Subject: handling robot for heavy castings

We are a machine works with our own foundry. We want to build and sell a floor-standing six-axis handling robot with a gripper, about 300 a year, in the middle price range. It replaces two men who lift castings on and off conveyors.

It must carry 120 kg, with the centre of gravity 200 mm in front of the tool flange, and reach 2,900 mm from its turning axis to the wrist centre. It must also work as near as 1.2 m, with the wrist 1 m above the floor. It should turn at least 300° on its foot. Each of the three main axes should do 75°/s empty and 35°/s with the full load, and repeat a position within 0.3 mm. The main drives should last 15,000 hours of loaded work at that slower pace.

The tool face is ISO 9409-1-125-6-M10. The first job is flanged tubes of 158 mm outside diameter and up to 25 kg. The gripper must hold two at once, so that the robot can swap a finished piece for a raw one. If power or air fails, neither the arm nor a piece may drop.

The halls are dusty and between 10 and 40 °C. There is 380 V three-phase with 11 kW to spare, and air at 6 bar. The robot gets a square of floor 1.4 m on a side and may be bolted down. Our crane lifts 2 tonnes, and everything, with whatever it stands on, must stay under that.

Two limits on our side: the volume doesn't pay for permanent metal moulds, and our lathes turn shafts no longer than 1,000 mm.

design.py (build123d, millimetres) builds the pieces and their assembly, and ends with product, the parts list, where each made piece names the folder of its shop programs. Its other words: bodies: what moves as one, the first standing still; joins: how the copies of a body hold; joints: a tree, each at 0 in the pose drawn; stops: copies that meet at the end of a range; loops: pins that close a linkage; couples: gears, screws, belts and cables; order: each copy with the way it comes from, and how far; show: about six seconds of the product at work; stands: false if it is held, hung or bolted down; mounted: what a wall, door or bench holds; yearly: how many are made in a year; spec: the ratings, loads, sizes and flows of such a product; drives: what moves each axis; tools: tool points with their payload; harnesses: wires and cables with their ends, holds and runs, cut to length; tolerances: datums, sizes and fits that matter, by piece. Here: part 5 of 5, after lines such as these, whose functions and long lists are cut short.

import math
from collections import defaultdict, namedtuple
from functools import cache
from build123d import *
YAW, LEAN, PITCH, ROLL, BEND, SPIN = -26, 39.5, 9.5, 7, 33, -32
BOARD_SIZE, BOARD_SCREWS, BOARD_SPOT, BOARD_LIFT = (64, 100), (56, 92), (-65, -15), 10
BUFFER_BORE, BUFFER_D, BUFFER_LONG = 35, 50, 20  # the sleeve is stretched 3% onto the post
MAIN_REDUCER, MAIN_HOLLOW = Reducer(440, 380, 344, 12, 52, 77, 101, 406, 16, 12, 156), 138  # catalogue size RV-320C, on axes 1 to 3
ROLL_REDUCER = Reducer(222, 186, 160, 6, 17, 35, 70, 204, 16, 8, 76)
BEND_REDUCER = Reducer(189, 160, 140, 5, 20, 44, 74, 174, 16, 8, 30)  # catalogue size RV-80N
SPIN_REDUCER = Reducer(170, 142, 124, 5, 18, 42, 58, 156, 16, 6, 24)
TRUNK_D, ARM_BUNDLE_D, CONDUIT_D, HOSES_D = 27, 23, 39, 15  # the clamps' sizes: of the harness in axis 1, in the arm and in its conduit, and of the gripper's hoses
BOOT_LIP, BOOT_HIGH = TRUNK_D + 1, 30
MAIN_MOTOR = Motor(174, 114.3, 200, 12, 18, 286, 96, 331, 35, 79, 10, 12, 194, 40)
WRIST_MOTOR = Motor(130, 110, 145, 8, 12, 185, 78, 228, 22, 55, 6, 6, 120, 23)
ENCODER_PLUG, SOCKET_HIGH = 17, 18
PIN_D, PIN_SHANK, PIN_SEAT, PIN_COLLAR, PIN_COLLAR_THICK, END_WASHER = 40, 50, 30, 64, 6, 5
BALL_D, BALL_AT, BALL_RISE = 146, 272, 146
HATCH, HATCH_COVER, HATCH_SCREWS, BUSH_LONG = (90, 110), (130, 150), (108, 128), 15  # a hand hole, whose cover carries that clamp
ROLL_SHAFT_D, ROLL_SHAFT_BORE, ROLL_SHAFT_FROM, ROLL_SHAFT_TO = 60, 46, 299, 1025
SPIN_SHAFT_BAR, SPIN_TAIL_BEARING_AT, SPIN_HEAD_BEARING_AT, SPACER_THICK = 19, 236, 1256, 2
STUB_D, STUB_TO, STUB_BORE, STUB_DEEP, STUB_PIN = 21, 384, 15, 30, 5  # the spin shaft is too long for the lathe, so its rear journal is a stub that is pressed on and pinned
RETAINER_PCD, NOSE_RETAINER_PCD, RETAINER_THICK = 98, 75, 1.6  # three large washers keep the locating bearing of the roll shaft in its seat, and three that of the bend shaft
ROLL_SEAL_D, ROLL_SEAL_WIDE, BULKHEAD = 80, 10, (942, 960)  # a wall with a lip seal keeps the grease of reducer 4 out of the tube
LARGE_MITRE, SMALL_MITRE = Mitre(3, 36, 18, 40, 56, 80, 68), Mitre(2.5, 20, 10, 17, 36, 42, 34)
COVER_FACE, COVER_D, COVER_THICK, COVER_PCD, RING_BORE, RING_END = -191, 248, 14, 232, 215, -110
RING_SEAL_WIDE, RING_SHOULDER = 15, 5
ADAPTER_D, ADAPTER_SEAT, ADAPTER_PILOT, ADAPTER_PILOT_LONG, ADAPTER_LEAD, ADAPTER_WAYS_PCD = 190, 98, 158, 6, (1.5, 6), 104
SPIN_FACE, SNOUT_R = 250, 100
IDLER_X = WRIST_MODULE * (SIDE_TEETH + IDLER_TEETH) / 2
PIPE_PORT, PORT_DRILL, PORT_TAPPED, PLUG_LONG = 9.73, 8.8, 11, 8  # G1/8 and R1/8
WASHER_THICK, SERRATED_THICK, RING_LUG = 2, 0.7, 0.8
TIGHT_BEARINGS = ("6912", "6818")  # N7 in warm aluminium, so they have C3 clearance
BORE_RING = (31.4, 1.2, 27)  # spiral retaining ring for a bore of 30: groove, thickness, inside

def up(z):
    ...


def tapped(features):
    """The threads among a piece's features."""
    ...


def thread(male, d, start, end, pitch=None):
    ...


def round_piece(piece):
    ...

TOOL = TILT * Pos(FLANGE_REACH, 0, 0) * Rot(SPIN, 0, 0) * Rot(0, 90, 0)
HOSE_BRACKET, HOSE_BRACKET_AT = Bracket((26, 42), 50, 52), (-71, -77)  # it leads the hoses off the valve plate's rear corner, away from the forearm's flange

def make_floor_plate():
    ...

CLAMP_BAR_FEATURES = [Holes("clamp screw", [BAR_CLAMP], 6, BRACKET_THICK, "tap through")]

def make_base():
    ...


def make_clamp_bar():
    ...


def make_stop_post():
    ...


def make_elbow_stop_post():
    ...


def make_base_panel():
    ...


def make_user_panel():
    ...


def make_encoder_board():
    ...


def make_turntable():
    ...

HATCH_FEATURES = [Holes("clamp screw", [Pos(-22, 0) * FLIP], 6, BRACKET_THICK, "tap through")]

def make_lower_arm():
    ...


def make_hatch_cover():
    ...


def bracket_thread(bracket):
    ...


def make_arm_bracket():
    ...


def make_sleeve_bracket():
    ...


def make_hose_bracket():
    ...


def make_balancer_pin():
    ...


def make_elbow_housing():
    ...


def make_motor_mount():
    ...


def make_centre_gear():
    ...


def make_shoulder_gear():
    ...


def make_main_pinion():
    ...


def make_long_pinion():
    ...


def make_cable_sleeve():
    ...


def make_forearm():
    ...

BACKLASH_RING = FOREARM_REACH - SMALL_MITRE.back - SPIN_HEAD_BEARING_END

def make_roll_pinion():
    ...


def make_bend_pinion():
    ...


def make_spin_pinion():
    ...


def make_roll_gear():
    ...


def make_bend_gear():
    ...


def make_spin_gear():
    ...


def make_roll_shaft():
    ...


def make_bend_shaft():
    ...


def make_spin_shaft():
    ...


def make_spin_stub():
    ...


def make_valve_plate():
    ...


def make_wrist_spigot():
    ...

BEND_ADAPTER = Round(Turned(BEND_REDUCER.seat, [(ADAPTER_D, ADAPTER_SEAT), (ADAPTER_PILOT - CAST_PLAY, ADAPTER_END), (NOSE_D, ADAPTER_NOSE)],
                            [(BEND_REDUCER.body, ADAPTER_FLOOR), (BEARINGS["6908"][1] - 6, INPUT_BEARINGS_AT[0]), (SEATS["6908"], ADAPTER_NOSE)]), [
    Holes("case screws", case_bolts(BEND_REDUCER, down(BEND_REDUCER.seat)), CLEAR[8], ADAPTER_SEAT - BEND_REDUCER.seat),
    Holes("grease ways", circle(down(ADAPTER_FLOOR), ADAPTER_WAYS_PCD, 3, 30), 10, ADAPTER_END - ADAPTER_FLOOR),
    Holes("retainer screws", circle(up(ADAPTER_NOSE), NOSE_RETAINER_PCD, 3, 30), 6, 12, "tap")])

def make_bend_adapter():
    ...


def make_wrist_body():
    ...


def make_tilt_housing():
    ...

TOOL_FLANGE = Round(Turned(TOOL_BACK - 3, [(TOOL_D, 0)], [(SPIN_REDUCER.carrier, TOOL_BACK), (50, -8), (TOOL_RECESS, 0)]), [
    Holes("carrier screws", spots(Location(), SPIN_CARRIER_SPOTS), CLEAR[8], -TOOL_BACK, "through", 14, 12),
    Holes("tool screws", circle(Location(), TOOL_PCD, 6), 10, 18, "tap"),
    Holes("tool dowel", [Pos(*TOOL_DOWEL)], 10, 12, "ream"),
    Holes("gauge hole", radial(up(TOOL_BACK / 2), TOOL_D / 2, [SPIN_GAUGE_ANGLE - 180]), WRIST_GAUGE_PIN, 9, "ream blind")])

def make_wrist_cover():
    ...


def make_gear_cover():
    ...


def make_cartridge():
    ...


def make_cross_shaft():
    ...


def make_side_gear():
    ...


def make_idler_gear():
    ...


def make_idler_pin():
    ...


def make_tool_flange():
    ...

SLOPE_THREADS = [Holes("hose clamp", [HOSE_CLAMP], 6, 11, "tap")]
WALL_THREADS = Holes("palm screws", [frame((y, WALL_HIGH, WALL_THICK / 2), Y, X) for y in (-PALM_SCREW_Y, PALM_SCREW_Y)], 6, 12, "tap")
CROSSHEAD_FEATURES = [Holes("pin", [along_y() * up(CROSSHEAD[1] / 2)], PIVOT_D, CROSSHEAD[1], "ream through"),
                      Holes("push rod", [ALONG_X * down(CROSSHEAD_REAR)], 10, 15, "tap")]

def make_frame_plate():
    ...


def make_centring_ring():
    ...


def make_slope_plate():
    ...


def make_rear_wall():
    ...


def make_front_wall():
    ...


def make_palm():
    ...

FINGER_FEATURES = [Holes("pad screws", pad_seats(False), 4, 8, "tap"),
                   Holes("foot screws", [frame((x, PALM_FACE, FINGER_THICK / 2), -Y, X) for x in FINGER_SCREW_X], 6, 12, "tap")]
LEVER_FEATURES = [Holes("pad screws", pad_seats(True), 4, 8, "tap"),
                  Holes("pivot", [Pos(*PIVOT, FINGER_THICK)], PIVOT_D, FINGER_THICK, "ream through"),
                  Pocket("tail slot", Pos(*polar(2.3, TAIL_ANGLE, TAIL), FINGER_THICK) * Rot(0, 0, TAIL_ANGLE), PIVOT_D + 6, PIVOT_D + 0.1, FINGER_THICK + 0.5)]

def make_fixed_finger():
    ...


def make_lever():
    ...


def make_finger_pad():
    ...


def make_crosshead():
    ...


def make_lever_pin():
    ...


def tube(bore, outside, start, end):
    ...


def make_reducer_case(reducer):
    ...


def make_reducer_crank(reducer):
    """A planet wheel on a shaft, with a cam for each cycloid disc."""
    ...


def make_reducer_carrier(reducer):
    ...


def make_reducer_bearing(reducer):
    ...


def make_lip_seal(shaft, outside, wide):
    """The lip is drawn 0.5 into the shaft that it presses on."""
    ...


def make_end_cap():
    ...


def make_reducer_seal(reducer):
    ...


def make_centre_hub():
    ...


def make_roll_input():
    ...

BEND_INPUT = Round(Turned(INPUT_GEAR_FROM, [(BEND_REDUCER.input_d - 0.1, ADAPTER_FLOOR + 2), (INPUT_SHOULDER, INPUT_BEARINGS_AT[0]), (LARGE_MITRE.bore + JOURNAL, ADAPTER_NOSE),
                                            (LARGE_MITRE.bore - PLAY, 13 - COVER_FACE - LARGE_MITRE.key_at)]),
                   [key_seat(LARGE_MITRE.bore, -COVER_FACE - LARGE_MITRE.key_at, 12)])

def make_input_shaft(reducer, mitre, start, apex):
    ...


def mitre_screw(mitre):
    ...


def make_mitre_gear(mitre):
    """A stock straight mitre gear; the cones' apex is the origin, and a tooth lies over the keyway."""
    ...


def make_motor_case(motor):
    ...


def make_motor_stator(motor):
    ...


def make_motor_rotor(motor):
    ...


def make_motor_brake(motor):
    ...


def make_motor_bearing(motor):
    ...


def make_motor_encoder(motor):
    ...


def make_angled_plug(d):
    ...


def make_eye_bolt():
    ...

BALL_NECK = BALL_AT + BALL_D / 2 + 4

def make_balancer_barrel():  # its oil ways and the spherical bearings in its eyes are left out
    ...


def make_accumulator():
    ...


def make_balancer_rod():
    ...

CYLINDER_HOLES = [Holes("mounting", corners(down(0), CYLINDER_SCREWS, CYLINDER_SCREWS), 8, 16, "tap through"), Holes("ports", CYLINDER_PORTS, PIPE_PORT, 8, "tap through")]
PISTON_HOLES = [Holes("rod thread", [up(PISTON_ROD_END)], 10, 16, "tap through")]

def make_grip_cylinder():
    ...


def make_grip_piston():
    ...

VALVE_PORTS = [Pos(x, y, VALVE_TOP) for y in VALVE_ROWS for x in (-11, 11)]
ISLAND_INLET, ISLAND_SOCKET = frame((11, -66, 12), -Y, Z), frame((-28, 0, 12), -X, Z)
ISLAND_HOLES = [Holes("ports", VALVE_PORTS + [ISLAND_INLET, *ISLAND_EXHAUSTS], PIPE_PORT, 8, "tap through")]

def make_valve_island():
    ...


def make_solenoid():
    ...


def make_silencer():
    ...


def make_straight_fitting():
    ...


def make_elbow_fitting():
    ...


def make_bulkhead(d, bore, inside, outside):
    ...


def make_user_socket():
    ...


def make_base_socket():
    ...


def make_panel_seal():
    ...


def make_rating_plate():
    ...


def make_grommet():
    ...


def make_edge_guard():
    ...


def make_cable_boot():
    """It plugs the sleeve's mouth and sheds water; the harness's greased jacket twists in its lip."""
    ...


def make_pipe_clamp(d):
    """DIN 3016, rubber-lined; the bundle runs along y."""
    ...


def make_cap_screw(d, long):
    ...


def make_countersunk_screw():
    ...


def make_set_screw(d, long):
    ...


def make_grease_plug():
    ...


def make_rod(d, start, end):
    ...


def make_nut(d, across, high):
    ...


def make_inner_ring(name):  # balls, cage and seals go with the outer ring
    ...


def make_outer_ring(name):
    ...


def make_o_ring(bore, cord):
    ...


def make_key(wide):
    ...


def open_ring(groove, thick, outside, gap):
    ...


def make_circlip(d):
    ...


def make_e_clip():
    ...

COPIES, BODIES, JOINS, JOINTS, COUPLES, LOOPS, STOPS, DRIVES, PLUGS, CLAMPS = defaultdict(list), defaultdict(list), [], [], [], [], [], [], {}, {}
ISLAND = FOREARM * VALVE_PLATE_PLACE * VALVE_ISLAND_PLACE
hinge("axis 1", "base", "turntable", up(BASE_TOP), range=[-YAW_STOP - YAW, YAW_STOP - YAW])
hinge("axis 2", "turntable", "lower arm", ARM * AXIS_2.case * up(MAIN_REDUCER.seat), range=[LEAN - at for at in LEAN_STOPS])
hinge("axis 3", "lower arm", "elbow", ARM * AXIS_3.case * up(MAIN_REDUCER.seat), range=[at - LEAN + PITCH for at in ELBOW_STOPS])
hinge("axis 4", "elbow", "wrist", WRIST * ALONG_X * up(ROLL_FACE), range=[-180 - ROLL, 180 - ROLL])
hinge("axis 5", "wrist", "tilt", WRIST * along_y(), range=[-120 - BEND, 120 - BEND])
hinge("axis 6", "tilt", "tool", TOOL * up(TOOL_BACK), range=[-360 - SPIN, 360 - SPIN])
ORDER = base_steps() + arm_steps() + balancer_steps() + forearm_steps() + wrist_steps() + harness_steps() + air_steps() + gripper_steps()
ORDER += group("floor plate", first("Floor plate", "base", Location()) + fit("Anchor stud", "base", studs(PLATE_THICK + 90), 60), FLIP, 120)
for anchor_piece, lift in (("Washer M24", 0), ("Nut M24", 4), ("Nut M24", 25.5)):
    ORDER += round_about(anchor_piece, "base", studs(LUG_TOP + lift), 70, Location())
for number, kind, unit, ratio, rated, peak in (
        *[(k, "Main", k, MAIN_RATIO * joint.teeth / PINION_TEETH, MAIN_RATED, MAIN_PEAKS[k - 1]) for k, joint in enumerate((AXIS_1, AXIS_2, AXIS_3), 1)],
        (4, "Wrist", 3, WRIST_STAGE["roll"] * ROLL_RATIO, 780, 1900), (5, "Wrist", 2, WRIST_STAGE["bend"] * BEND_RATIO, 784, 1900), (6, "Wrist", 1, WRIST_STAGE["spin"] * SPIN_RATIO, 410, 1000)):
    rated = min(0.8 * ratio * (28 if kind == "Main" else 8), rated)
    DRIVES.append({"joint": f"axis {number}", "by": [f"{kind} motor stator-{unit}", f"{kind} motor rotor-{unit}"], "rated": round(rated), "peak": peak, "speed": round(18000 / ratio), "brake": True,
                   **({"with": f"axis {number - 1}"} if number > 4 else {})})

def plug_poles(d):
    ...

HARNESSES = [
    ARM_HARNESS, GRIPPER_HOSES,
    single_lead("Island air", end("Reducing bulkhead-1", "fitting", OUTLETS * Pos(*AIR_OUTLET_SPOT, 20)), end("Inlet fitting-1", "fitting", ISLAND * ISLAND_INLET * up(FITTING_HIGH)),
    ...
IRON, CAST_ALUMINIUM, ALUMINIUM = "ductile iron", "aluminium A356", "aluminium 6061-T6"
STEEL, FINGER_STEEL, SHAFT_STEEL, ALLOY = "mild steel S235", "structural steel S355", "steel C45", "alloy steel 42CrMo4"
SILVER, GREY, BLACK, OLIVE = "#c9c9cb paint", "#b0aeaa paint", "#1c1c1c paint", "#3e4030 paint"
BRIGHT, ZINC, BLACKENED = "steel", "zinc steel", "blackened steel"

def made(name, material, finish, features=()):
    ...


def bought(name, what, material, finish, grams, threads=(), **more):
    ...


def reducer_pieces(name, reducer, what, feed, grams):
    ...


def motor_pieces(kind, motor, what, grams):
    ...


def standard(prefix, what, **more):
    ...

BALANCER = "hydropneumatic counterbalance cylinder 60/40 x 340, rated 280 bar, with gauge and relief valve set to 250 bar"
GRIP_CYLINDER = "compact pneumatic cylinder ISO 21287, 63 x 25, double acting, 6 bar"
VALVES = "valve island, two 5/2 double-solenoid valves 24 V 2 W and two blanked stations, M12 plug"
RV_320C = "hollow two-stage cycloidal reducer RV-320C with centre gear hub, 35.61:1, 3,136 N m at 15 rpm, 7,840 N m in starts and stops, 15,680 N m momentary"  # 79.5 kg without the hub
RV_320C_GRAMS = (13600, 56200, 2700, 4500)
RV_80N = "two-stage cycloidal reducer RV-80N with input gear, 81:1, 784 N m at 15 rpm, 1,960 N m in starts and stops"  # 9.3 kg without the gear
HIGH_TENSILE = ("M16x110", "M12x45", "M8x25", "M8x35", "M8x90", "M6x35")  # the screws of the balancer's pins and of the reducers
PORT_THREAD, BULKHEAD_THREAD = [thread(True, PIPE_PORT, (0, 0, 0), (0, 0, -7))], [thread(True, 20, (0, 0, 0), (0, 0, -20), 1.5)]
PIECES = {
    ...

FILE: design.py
    **made("Idler pin", ALLOY, BRIGHT),
    **made("Tool flange", SHAFT_STEEL, ZINC, TOOL_FLANGE.features),
    **made("Frame plate", STEEL, GREY),
    **made("Centring ring", SHAFT_STEEL, BLACKENED),
    **made("Slope plate", STEEL, GREY, SLOPE_THREADS),
    **made("Rear wall", STEEL, GREY, [WALL_THREADS]),
    **made("Front wall", STEEL, GREY, [WALL_THREADS]),
    **made("Palm", STEEL, GREY),
    **made("Fixed finger", FINGER_STEEL, ZINC, FINGER_FEATURES),
    **made("Lever", FINGER_STEEL, ZINC, LEVER_FEATURES),
    **made("Finger pad", "brass C360", "brass"),
    **made("Crosshead", SHAFT_STEEL, ZINC, CROSSHEAD_FEATURES),
    **made("Lever pin", ALLOY, BLACKENED),
    **made("Stop post", FINGER_STEEL, BLACKENED),
    **made("Clamp bar", STEEL, BLACK, CLAMP_BAR_FEATURES),
    **made("Hatch cover", STEEL, SILVER, HATCH_FEATURES),
    **made("Spin stub", SHAFT_STEEL, BRIGHT),
    **made("Elbow stop post", FINGER_STEEL, BLACKENED),
    **made("Bend adapter", ALUMINIUM, "grey anodised aluminium", BEND_ADAPTER.features),
    **made("Hose bracket", STEEL, BLACK, bracket_thread(HOSE_BRACKET)),
    **reducer_pieces("Main", MAIN_REDUCER, RV_320C, "hub", RV_320C_GRAMS),
    **reducer_pieces("Elbow", MAIN_REDUCER, RV_320C, "hub", RV_320C_GRAMS),
    **reducer_pieces("Roll", ROLL_REDUCER, "hollow two-stage cycloidal reducer, 60:1, 780 N m", "input", (3400, 7000, 700, 1300)),
    **reducer_pieces("Bend", BEND_REDUCER, RV_80N, "input", (2200, 5950, 550, 710)),
    **reducer_pieces("Spin", SPIN_REDUCER, "two-stage cycloidal reducer with input shaft, 40:1, 410 N m", "input", (1900, 3600, 350, 200)),
    **motor_pieces("Main", MAIN_MOTOR, "AC servo motor, frame 180, 380 V 4.4 kW 28 N m 16.5 A, with 24 V brake and multi-turn absolute encoder", (6000, 10500, 6500, 2800, 200, 260)),
    **motor_pieces("Wrist", WRIST_MOTOR, "AC servo motor, frame 130, 380 V 1.3 kW 8 N m 5.4 A, with 24 V brake and multi-turn absolute encoder", (2300, 3700, 2000, 1100, 150, 120)),
    **bought("Large mitre gear", "hardened mitre gear, module 3, 36 teeth, bore 40 with keyway", "steel", BRIGHT, 950, tapped([mitre_screw(LARGE_MITRE)])),
    **bought("Small mitre gear", "hardened mitre gear, module 2.5, 20 teeth, bore 17 with keyway", "steel", BRIGHT, 180, tapped([mitre_screw(SMALL_MITRE)])),
    **bought("Ring seal", "rotary lip seal DIN 3760 190x215x15", "rubber FKM", "black rubber", 130),

    **bought("Balancer barrel", BALANCER, "steel", BLACK, 18800, [thread(False, 22, (BALL_NECK, 0, BALL_RISE), (BALL_NECK + 18, 0, BALL_RISE), 1.5)]),
    **bought("Accumulator", "diaphragm accumulator 1.4 l, 330 bar, M22x1.5, filled with nitrogen to 80 bar", "steel", BLACK, 5400, [thread(True, 22, (BALL_NECK - BALL_AT, 0, 0), (BALL_NECK - BALL_AT + 16, 0, 0), 1.5)]),
    **bought("Spacer ring", "ground spacer ring 17x19.5x2", "steel", BRIGHT, 1),
    **bought("Backlash ring", "ground spacer ring 17x19.5x5", "steel", BRIGHT, 3),
    **bought("Bore ring", "spiral retaining ring for a bore of 30", "spring steel", BLACKENED, 1, flexible=True),
    **bought("Roll shaft seal", "rotary lip seal DIN 3760 60x80x10", "rubber FKM", "black rubber", 25),
    **bought("Stop buffer", "polyurethane buffer sleeve 35x50x20, 92 Shore A", "TPU", "black rubber", 24),
    **bought("End washer", "extra large washer ISO 7094, 17.5 x 56 x 5, hardened", "steel", ZINC, 87),
    **bought("Serrated washer", "serrated lock washer DIN 6798 A 6.4", "spring steel", ZINC, 0.3),
    **bought("Spacer bush", "spacer bush 6.6x16x15", "steel", ZINC, 20),
    **bought("Grease plug", "taper plug DIN 906 R1/8", "steel", ZINC, 4, [thread(True, PIPE_PORT, (0, 0, 0), (0, 0, -PLUG_LONG))]),
    **bought("Balancer rod", BALANCER, "steel", "chrome", 6000),
    **bought("Grip cylinder", GRIP_CYLINDER, "aluminium", "aluminium", 620, tapped(CYLINDER_HOLES)),
    **bought("Grip piston", GRIP_CYLINDER, "stainless steel", "chrome", 200, tapped(PISTON_HOLES)),
    **bought("Valve island", VALVES, "aluminium", "aluminium", 800, tapped(ISLAND_HOLES)),
    **bought("Solenoid", VALVES, "plastic", "black plastic", 90),
    **standard("Straight fitting ", "push-in fitting, straight, G1/8, for hose ", material="brass", finish="nickel", grams=14, threads=PORT_THREAD),
    **bought("Inlet fitting", "push-in non-return fitting, G1/8, for hose 8", "brass", "nickel", 16, PORT_THREAD),
    **bought("Silencer", "sintered silencer, G1/8", "brass", "brass", 8, PORT_THREAD),
    **bought("Rating plate", "self-adhesive rating plate 40 x 56 x 0.8", "aluminium", "aluminium", 5),
    **bought("Elbow fitting", "push-in swivel elbow, G1/8, for hose 6, with a branch for hose 4", "brass", "nickel", 25, PORT_THREAD),
    **bought("Holding valve", "push-in pilot-operated non-return fitting, G1/8, for hose 6 and pilot hose 4", "brass", "nickel", 30, PORT_THREAD),
    **bought("Air bulkhead", "push-in bulkhead union for air hose 12", "brass", "nickel", 60, BULKHEAD_THREAD),
    **bought("Reducing bulkhead", "push-in bulkhead union for air hoses 12 and 8", "brass", "nickel", 60, BULKHEAD_THREAD),
    **bought("Coupling nut", "coupling nut DIN 6334 M10", "steel", ZINC, 40, [thread(False, 10, (0, 0, 0), (0, 0, 30))]),
    **bought("Large washer", "large washer ISO 7093, 6.4 x 18 x 1.6", "steel", ZINC, 3),
    **bought("Edge guard", "edge guard ring for a tube of 120 bore", "rubber NBR", "black rubber", 30),
    **bought("Grommet", "cable grommet for a hole of 50", "rubber EPDM", "black rubber", 35),
    **bought("Cable boot", f"slit conical cable boot for a tube of 120 bore and a bundle of {BOOT_LIP}", "rubber NBR", "black rubber", 90),
    **bought("Panel seal", "self-adhesive closed-cell EPDM sealing strip 10 x 8, 700 long", "foam", "black rubber", 7),
    **bought("End cap", "rubber-coated sealing cap 28 x 7", "rubber NBR", "black rubber", 5),
    **bought("Valve socket", "M12 panel socket, 8 poles", "brass", "nickel", 20, [thread(True, 16, (0, 0, 0), (0, 0, -12), 1.5)]),
    **bought("Lock nut M20", "lock nut M20x1.5", "brass", "nickel", 8, [thread(False, 20, (0, 0, 0), (0, 0, 5), 1.5)]),
    **bought("Lock nut M16", "lock nut M16x1.5", "brass", "nickel", 4, [thread(False, 16, (0, 0, 0), (0, 0, 4), 1.5)]),
    **bought("Base socket", "heavy-duty connector 16 B, 40 poles 250 V 10 A, panel housing with latched hood", "aluminium", "#4a4a4c paint", 560),
    **bought("Power socket", "modular heavy-duty connector 16 B, 9 poles 40 A and 12 poles 10 A at 830 V, 12 poles 10 A at 250 V, with an earth rail of 8 terminals, panel housing with latched hood",
             "aluminium", "#4a4a4c paint", 560),
    **bought("User socket", "heavy-duty connector 6 B, 24 poles, panel housing with cap", "aluminium", "#4a4a4c paint", 150),
    **bought("Eye bolt", "eye bolt DIN 580 M8", "steel", ZINC, 50, [thread(True, 8, (0, 0, 0), (0, 0, -13))]),
    **{k: v for d in (MAIN_MOTOR.plug, WRIST_MOTOR.plug, ENCODER_PLUG) for k, v in bought(
        f"Angled plug M{d}", f"angled circular plug M{d}, {plug_poles(d)} poles, screened, with coupling nut and conduit gland", "aluminium", OLIVE, 5 * d, [thread(False, d, (0, 0, 6), (0, 0, SOCKET_HIGH), 1)]).items()},
    **standard("Pipe clamp ", "rubber-lined pipe clamp DIN 3016, diameter ", material="steel", finish=BLACKENED, grams=30),
    **standard("Key ", "parallel key DIN 6885 A, width ", material="steel", finish=BRIGHT),
    **standard("Circlip ", "circlip DIN 471, shaft ", material="spring steel", finish=BLACKENED, flexible=True),
    **standard("Screw ", "ISO4762 ", finish=ZINC),  # zinc flake, class 8.8
    **{f"Screw {size}": {"bought": f"ISO4762 {size} 12.9", "finish": ZINC} for size in HIGH_TENSILE},
    **standard("Set screw ", "ISO4026 "),
    **standard("Dowel ", "ISO2338 "),
    **standard("O-ring ", "ORING "),
    **standard("Bearing ", "sealed deep-groove ball bearing ", material="steel", finish="chrome"),
    **{f"Bearing {size} {ring}": {"bought": f"sealed deep-groove ball bearing {size} C3", "material": "steel", "finish": "chrome"} for size in TIGHT_BEARINGS for ring in ("inner", "outer")},
    **{f"Bearing {size} {ring}": {"bought": f"BEARING {size}"} for size in ("6001", "6003", "6803", "6903") for ring in ("inner", "outer")},
    "Washer M10": {"bought": "ISO7089 M10"},  # 300 HV
    "Earth screw": {"bought": "ISO4762 M6x12", "finish": ZINC},
    "Zero pin": {"bought": "ISO2338 16x90"},
    "Standoff": {"bought": f"STANDOFF M3x{BOARD_LIFT}"},
    "Push rod": {"bought": "ROD M10x55"},
    "Pad screw": {"bought": "ISO10642 M4x12"},
    "E-clip": {"bought": "DIN6799 6", "flexible": True},
    "Anchor stud": {"bought": "ROD M24x130"},
    "Washer M24": {"bought": "ISO7089 M24"},
    "Nut M24": {"bought": "ISO4032 M24"},
}


def pose(yaw, lean, pitch, roll, bend, spin_angle):
    return {"axis 1": yaw - YAW, "axis 2": LEAN - lean, "axis 3": lean - pitch - LEAN + PITCH, "axis 4": roll - ROLL, "axis 5": bend - BEND, "axis 6": spin_angle - SPIN}


def placed(name, piece):
    return [place * piece for place in COPIES[name]]


if __name__ == "__main__":
    assembly = Compound(children=[
        *placed("Floor plate", make_floor_plate()),  # Floor plate
        *placed("Base", make_base()),  # Base
        *placed("Base panel", make_base_panel()),  # Base panel
        *placed("User panel", make_user_panel()),  # User panel
        *placed("Encoder board", make_encoder_board()),  # Encoder board
        *placed("Turntable", make_turntable()),  # Turntable
        *placed("Lower arm", make_lower_arm()),  # Lower arm
        *placed("Arm bracket", make_arm_bracket()),  # Arm bracket
        *placed("Sleeve bracket", make_sleeve_bracket()),  # Sleeve bracket
        *placed("Balancer pin", make_balancer_pin()),  # Balancer pin
        *placed("Elbow housing", make_elbow_housing()),  # Elbow housing
        *placed("Motor mount", make_motor_mount()),  # Motor mount
        *placed("Centre gear", make_centre_gear()),  # Centre gear
        *placed("Shoulder gear", make_shoulder_gear()),  # Shoulder gear
        *placed("Main pinion", make_main_pinion()),  # Main pinion
        *placed("Long pinion", make_long_pinion()),  # Long pinion
        *placed("Cable sleeve", make_cable_sleeve()),  # Cable sleeve
        *placed("Forearm", make_forearm()),  # Forearm
        *placed("Roll pinion", make_roll_pinion()),  # Roll pinion
        *placed("Roll gear", make_roll_gear()),  # Roll gear
        *placed("Bend pinion", make_bend_pinion()),  # Bend pinion
        *placed("Bend gear", make_bend_gear()),  # Bend gear
        *placed("Spin pinion", make_spin_pinion()),  # Spin pinion
        *placed("Spin gear", make_spin_gear()),  # Spin gear
        *placed("Roll shaft", make_roll_shaft()),  # Roll shaft
        *placed("Bend shaft", make_bend_shaft()),  # Bend shaft
        *placed("Spin shaft", make_spin_shaft()),  # Spin shaft
        *placed("Valve plate", make_valve_plate()),  # Valve plate
        *placed("Wrist spigot", make_wrist_spigot()),  # Wrist spigot
        *placed("Wrist body", make_wrist_body()),  # Wrist body
        *placed("Tilt housing", make_tilt_housing()),  # Tilt housing
        *placed("Wrist cover", make_wrist_cover()),  # Wrist cover
        *placed("Gear cover", make_gear_cover()),  # Gear cover
        *placed("Cartridge", make_cartridge()),  # Cartridge
        *placed("Cross shaft", make_cross_shaft()),  # Cross shaft
        *placed("Side gear", make_side_gear()),  # Side gear
        *placed("Idler gear", make_idler_gear()),  # Idler gear
        *placed("Idler pin", make_idler_pin()),  # Idler pin
        *placed("Tool flange", make_tool_flange()),  # Tool flange
        *placed("Frame plate", make_frame_plate()),  # Frame plate
        *placed("Centring ring", make_centring_ring()),  # Centring ring
        *placed("Slope plate", make_slope_plate()),  # Slope plate
        *placed("Rear wall", make_rear_wall()),  # Rear wall
        *placed("Front wall", make_front_wall()),  # Front wall
        *placed("Palm", make_palm()),  # Palm
        *placed("Fixed finger", make_fixed_finger()),  # Fixed finger
        *placed("Lever", make_lever()),  # Lever
        *placed("Finger pad", make_finger_pad()),  # Finger pad
        *placed("Crosshead", make_crosshead()),  # Crosshead
        *placed("Lever pin", make_lever_pin()),  # Lever pin
        *placed("Stop post", make_stop_post()),  # Stop post
        *placed("Clamp bar", make_clamp_bar()),  # Clamp bar
        *placed("Hatch cover", make_hatch_cover()),  # Hatch cover
        *placed("Spin stub", make_spin_stub()),  # Spin stub
        *placed("Elbow stop post", make_elbow_stop_post()),  # Elbow stop post
        *placed("Bend adapter", make_bend_adapter()),  # Bend adapter
        *placed("Hose bracket", make_hose_bracket()),  # Hose bracket
        *placed("Accumulator", make_accumulator()),  # Accumulator
        *placed("Air bulkhead", make_bulkhead(20, 8, 20, 20)),  # Air bulkhead
        *placed("Anchor stud", make_rod(24, -130, 0)),  # Anchor stud
        *placed("Angled plug M17", make_angled_plug(17)),  # Angled plug M17
        *placed("Angled plug M23", make_angled_plug(23)),  # Angled plug M23
        *placed("Angled plug M40", make_angled_plug(40)),  # Angled plug M40
        *placed("Backlash ring", tube(17.1, 19.5, 0.02, BACKLASH_RING - 0.02)),  # Backlash ring
        *placed("Balancer barrel", make_balancer_barrel()),  # Balancer barrel
        *placed("Balancer rod", make_balancer_rod()),  # Balancer rod
        *placed("Base socket", make_base_socket()),  # Base socket
        *placed("Bearing 6001 inner", make_inner_ring("6001")),  # Bearing 6001 inner
        *placed("Bearing 6001 outer", make_outer_ring("6001")),  # Bearing 6001 outer
        *placed("Bearing 6003 inner", make_inner_ring("6003")),  # Bearing 6003 inner
        *placed("Bearing 6003 outer", make_outer_ring("6003")),  # Bearing 6003 outer
        *placed("Bearing 61830 inner", make_inner_ring("61830")),  # Bearing 61830 inner
        *placed("Bearing 61830 outer", make_outer_ring("61830")),  # Bearing 61830 outer
        *placed("Bearing 6803 inner", make_inner_ring("6803")),  # Bearing 6803 inner
        *placed("Bearing 6803 outer", make_outer_ring("6803")),  # Bearing 6803 outer
        *placed("Bearing 6808 inner", make_inner_ring("6808")),  # Bearing 6808 inner
        *placed("Bearing 6808 outer", make_outer_ring("6808")),  # Bearing 6808 outer
        *placed("Bearing 6818 inner", make_inner_ring("6818")),  # Bearing 6818 inner
        *placed("Bearing 6818 outer", make_outer_ring("6818")),  # Bearing 6818 outer
        *placed("Bearing 6903 inner", make_inner_ring("6903")),  # Bearing 6903 inner
        *placed("Bearing 6903 outer", make_outer_ring("6903")),  # Bearing 6903 outer
        *placed("Bearing 6908 inner", make_inner_ring("6908")),  # Bearing 6908 inner
        *placed("Bearing 6908 outer", make_outer_ring("6908")),  # Bearing 6908 outer
        *placed("Bearing 6910 inner", make_inner_ring("6910")),  # Bearing 6910 inner
        *placed("Bearing 6910 outer", make_outer_ring("6910")),  # Bearing 6910 outer
        *placed("Bearing 6912 inner", make_inner_ring("6912")),  # Bearing 6912 inner
        *placed("Bearing 6912 outer", make_outer_ring("6912")),  # Bearing 6912 outer
        *placed("Bend reducer bearing", make_reducer_bearing(BEND_REDUCER)),  # Bend reducer bearing
        *placed("Bend reducer carrier", make_reducer_carrier(BEND_REDUCER)),  # Bend reducer carrier
        *placed("Bend reducer case", make_reducer_case(BEND_REDUCER)),  # Bend reducer case
        *placed("Bend reducer input", round_piece(BEND_INPUT)),  # Bend reducer input
        *placed("Bend reducer seal", make_reducer_seal(BEND_REDUCER)),  # Bend reducer seal
        *placed("Bore ring", open_ring(*BORE_RING[::-1], 2)),  # Bore ring
        *placed("Cable boot", make_cable_boot()),  # Cable boot
        *placed("Circlip 17", make_circlip(17)),  # Circlip 17
        *placed("Circlip 35", make_circlip(35)),  # Circlip 35
        *placed("Circlip 50", make_circlip(50)),  # Circlip 50
        *placed("Circlip 60", make_circlip(60)),  # Circlip 60
        *placed("Coupling nut", make_nut(10, 17, 30)),  # Coupling nut
        *placed("Dowel 10x24", make_rod(10, 0, 24)),  # Dowel 10x24
        *placed("Dowel 5x20", make_rod(STUB_PIN, 0, 20)),  # Dowel 5x20
        *placed("Dowel 8x24", make_rod(8, 0, 24)),  # Dowel 8x24
        *placed("E-clip", make_e_clip()),  # E-clip
        *placed("Earth screw", make_cap_screw(6, 12)),  # Earth screw
        *placed("Edge guard", make_edge_guard()),  # Edge guard
        *placed("Elbow fitting", make_elbow_fitting()),  # Elbow fitting
        *placed("Elbow reducer bearing", make_reducer_bearing(MAIN_REDUCER)),  # Elbow reducer bearing
        *placed("Elbow reducer carrier", make_reducer_carrier(MAIN_REDUCER)),  # Elbow reducer carrier
        *placed("Elbow reducer case", make_reducer_case(MAIN_REDUCER)),  # Elbow reducer case
        *placed("Elbow reducer crank", make_reducer_crank(MAIN_REDUCER)),  # Elbow reducer crank
        *placed("Elbow reducer hub", make_centre_hub()),  # Elbow reducer hub
        *placed("Elbow reducer seal", make_reducer_seal(MAIN_REDUCER)),  # Elbow reducer seal
        *placed("End cap", make_end_cap()),  # End cap
        *placed("End washer", tube(17.5, 56, 0, END_WASHER)),  # End washer
        *placed("Eye bolt", make_eye_bolt()),  # Eye bolt
        *placed("Grease plug", make_grease_plug()),  # Grease plug
        *placed("Grip cylinder", make_grip_cylinder()),  # Grip cylinder
        *placed("Grip piston", make_grip_piston()),  # Grip piston
        *placed("Grommet", make_grommet()),  # Grommet
        *placed("Holding valve", make_elbow_fitting()),  # Holding valve
        *placed("Inlet fitting", make_straight_fitting()),  # Inlet fitting
        *placed("Key 12", make_key(12)),  # Key 12
        *placed("Key 18", make_key(18)),  # Key 18
        *placed("Key 5", make_key(5)),  # Key 5
        *placed("Key 6", make_key(6)),  # Key 6
        *placed("Large mitre gear", make_mitre_gear(LARGE_MITRE)),  # Large mitre gear
        *placed("Large washer", tube(6.4, 18, 0, RETAINER_THICK)),  # Large washer
        *placed("Lock nut M16", make_nut(16, 19, 4)),  # Lock nut M16
        *placed("Lock nut M20", make_nut(20, 24, 5)),  # Lock nut M20
        *placed("Main motor bearing", make_motor_bearing(MAIN_MOTOR)),  # Main motor bearing
        *placed("Main motor brake", make_motor_brake(MAIN_MOTOR)),  # Main motor brake
        *placed("Main motor case", make_motor_case(MAIN_MOTOR)),  # Main motor case
        *placed("Main motor encoder", make_motor_encoder(MAIN_MOTOR)),  # Main motor encoder
        *placed("Main motor rotor", make_motor_rotor(MAIN_MOTOR)),  # Main motor rotor
        *placed("Main motor stator", make_motor_stator(MAIN_MOTOR)),  # Main motor stator
        *placed("Main reducer bearing", make_reducer_bearing(MAIN_REDUCER)),  # Main reducer bearing
        *placed("Main reducer carrier", make_reducer_carrier(MAIN_REDUCER)),  # Main reducer carrier
        *placed("Main reducer case", make_reducer_case(MAIN_REDUCER)),  # Main reducer case
        *placed("Main reducer crank", make_reducer_crank(MAIN_REDUCER)),  # Main reducer crank
        *placed("Main reducer hub", make_centre_hub()),  # Main reducer hub
        *placed("Main reducer seal", make_reducer_seal(MAIN_REDUCER)),  # Main reducer seal
        *placed("Nut M24", make_nut(24, 36, 21.5)),  # Nut M24
        *placed("O-ring 110x2", make_o_ring(110, 2)),  # O-ring 110x2
        *placed("O-ring 114x2", make_o_ring(114, 2)),  # O-ring 114x2
        *placed("O-ring 125x3", make_o_ring(125, 3)),  # O-ring 125x3
        *placed("O-ring 133x3", make_o_ring(133, 3)),  # O-ring 133x3
        *placed("Pad screw", make_countersunk_screw()),  # Pad screw
        *placed("Panel seal", make_panel_seal()),  # Panel seal
        *placed("Pipe clamp 15", make_pipe_clamp(HOSES_D)),  # Pipe clamp 15
        *placed("Pipe clamp 23", make_pipe_clamp(ARM_BUNDLE_D)),  # Pipe clamp 23
        *placed("Pipe clamp 27", make_pipe_clamp(TRUNK_D)),  # Pipe clamp 27
        *placed("Pipe clamp 39", make_pipe_clamp(CONDUIT_D)),  # Pipe clamp 39
        *placed("Power socket", make_base_socket()),  # Power socket
        *placed("Push rod", make_rod(10, -55, 0)),  # Push rod
        *placed("Rating plate", make_rating_plate()),  # Rating plate
        *placed("Reducing bulkhead", make_bulkhead(20, 8, 20, 20)),  # Reducing bulkhead
        *placed("Ring seal", make_lip_seal(ADAPTER_D, RING_BORE, RING_SEAL_WIDE)),  # Ring seal
        *placed("Roll reducer bearing", make_reducer_bearing(ROLL_REDUCER)),  # Roll reducer bearing
        *placed("Roll reducer carrier", make_reducer_carrier(ROLL_REDUCER)),  # Roll reducer carrier
        *placed("Roll reducer case", make_reducer_case(ROLL_REDUCER)),  # Roll reducer case
        *placed("Roll reducer input", make_roll_input()),  # Roll reducer input
        *placed("Roll reducer seal", make_reducer_seal(ROLL_REDUCER)),  # Roll reducer seal
        *placed("Roll shaft seal", make_lip_seal(ROLL_SHAFT_D, ROLL_SEAL_D, ROLL_SEAL_WIDE)),  # Roll shaft seal
        *placed("Screw M10x30", make_cap_screw(10, 30)),  # Screw M10x30
        *placed("Screw M10x35", make_cap_screw(10, 35)),  # Screw M10x35
        *placed("Screw M12x35", make_cap_screw(12, 35)),  # Screw M12x35
        *placed("Screw M12x45", make_cap_screw(12, 45)),  # Screw M12x45
        *placed("Screw M12x70", make_cap_screw(12, 70)),  # Screw M12x70
        *placed("Screw M16x110", make_cap_screw(16, 110)),  # Screw M16x110
        *placed("Screw M3x8", make_cap_screw(3, 8)),  # Screw M3x8
        *placed("Screw M4x10", make_cap_screw(4, 10)),  # Screw M4x10
        *placed("Screw M6x10", make_cap_screw(6, 10)),  # Screw M6x10
        *placed("Screw M6x12", make_cap_screw(6, 12)),  # Screw M6x12
        *placed("Screw M6x16", make_cap_screw(6, 16)),  # Screw M6x16
        *placed("Screw M6x20", make_cap_screw(6, 20)),  # Screw M6x20
        *placed("Screw M6x25", make_cap_screw(6, 25)),  # Screw M6x25
        *placed("Screw M6x30", make_cap_screw(6, 30)),  # Screw M6x30
        *placed("Screw M6x35", make_cap_screw(6, 35)),  # Screw M6x35
        *placed("Screw M8x25", make_cap_screw(8, 25)),  # Screw M8x25
        *placed("Screw M8x35", make_cap_screw(8, 35)),  # Screw M8x35
        *placed("Screw M8x70", make_cap_screw(8, 70)),  # Screw M8x70
        *placed("Screw M8x90", make_cap_screw(8, 90)),  # Screw M8x90
        *placed("Serrated washer", tube(6.4, 11, 0, SERRATED_THICK)),  # Serrated washer
        *placed("Set screw M6x8", make_set_screw(6, 8)),  # Set screw M6x8
        *placed("Silencer", make_silencer()),  # Silencer
        *placed("Small mitre gear", make_mitre_gear(SMALL_MITRE)),  # Small mitre gear
        *placed("Solenoid", make_solenoid()),  # Solenoid
        *placed("Spacer bush", tube(6.6, 16, 0, BUSH_LONG)),  # Spacer bush
        *placed("Spacer ring", tube(17.1, 19.5, 0.02, SPACER_THICK - 0.02)),  # Spacer ring
        *placed("Spin reducer bearing", make_reducer_bearing(SPIN_REDUCER)),  # Spin reducer bearing
        *placed("Spin reducer carrier", make_reducer_carrier(SPIN_REDUCER)),  # Spin reducer carrier
        *placed("Spin reducer case", make_reducer_case(SPIN_REDUCER)),  # Spin reducer case
        *placed("Spin reducer input", make_input_shaft(SPIN_REDUCER, SMALL_MITRE, 15.2, SPIN_FACE - 2 * IDLER_X)),  # Spin reducer input
        *placed("Spin reducer seal", make_reducer_seal(SPIN_REDUCER)),  # Spin reducer seal
        *placed("Standoff", tube(3, 4.2, 0, BOARD_LIFT)),  # Standoff
        *placed("Stop buffer", tube(BUFFER_BORE, BUFFER_D, 0, BUFFER_LONG)),  # Stop buffer
        *placed("Straight fitting 4", make_straight_fitting()),  # Straight fitting 4
        *placed("Straight fitting 6", make_straight_fitting()),  # Straight fitting 6
        *placed("User socket", make_user_socket()),  # User socket
        *placed("Valve island", make_valve_island()),  # Valve island
        *placed("Valve socket", make_bulkhead(16, 8, 12, 14)),  # Valve socket
        *placed("Washer M10", tube(10.5, 20, 0, WASHER_THICK)),  # Washer M10
        *placed("Washer M24", tube(25, 44, 0, 4)),  # Washer M24
        *placed("Wrist motor bearing", make_motor_bearing(WRIST_MOTOR)),  # Wrist motor bearing
        *placed("Wrist motor brake", make_motor_brake(WRIST_MOTOR)),  # Wrist motor brake
        *placed("Wrist motor case", make_motor_case(WRIST_MOTOR)),  # Wrist motor case
        *placed("Wrist motor encoder", make_motor_encoder(WRIST_MOTOR)),  # Wrist motor encoder
        *placed("Wrist motor rotor", make_motor_rotor(WRIST_MOTOR)),  # Wrist motor rotor
        *placed("Wrist motor stator", make_motor_stator(WRIST_MOTOR)),  # Wrist motor stator
        *placed("Zero pin", make_rod(16, 0, 90)),  # Zero pin
    ])

product = {
    "name": "Six-axis handling robot, 120 kg, 2,900 mm, with double gripper",
    "yearly": 300,
    "pieces": PIECES,
    "bodies": dict(BODIES),
    "joins": JOINS,
    "joints": JOINTS,
    "stops": STOPS,
    "loops": LOOPS,
    "couples": COUPLES,
    "drives": DRIVES,
    # 120 kg is the arm's rating at its flange. The claws fitted here are meant for tubes of 25 kg each: their pads press with 2,590 N, and hold 520 N along the tube, which isn't yet enough in a hard stop.
    "tools": [{"on": "Tool flange-1", "at": list((TOOL * up(200)).position), "payload_kg": 120}],
    # The dowel holes of each pair are reamed with the two bare pieces bolted up on their pilot; the pair is marked, and stays together.
    "tolerances": {"together": [["Elbow housing", "Forearm"], ["Wrist spigot", "Wrist body"], ["Tilt housing", "Wrist cover"]]},
    "harnesses": HARNESSES,
    "order": ORDER,
    "stands": False,
    "mounted": ["Floor plate-1"],  # by the site's four anchors
    "show": [
        {"move": pose(-25, -5, -12, 0, 33, 0), "seconds": 1.2},
        {"move": pose(-25, -15, -20, 0, 25, 0), "seconds": 0.6},
        {"move": {"claw 1": 20}, "seconds": 0.4},
        {"move": pose(20, 20, -5, 45, 60, -40), "seconds": 1.2},
        {"move": pose(60, -15, -20, 0, 25, 0), "seconds": 1.2},
        {"move": {"claw 1": 0}, "seconds": 0.4},
        {"move": pose(50, 0, -8, 0, 37, 180), "seconds": 1.2},
        {"move": {"claw 2": 20}, "seconds": 0.4},
        {"move": {**pose(YAW, LEAN, PITCH, ROLL, BEND, SPIN), "claw 2": 0}, "seconds": 1.5},
    ],
    "spec": {"grams": 1515000, "volts": 380, "watts": 11000, "mates": [["Tool flange-1", "PCD 125"]],
             "flows": [{"of": "air", "bar": 6, "in": list((ISLAND * ISLAND_INLET * up(18)).position), "out": list((ISLAND * VALVE_PORTS[1] * up(18)).position), "bore": 3}]},
}
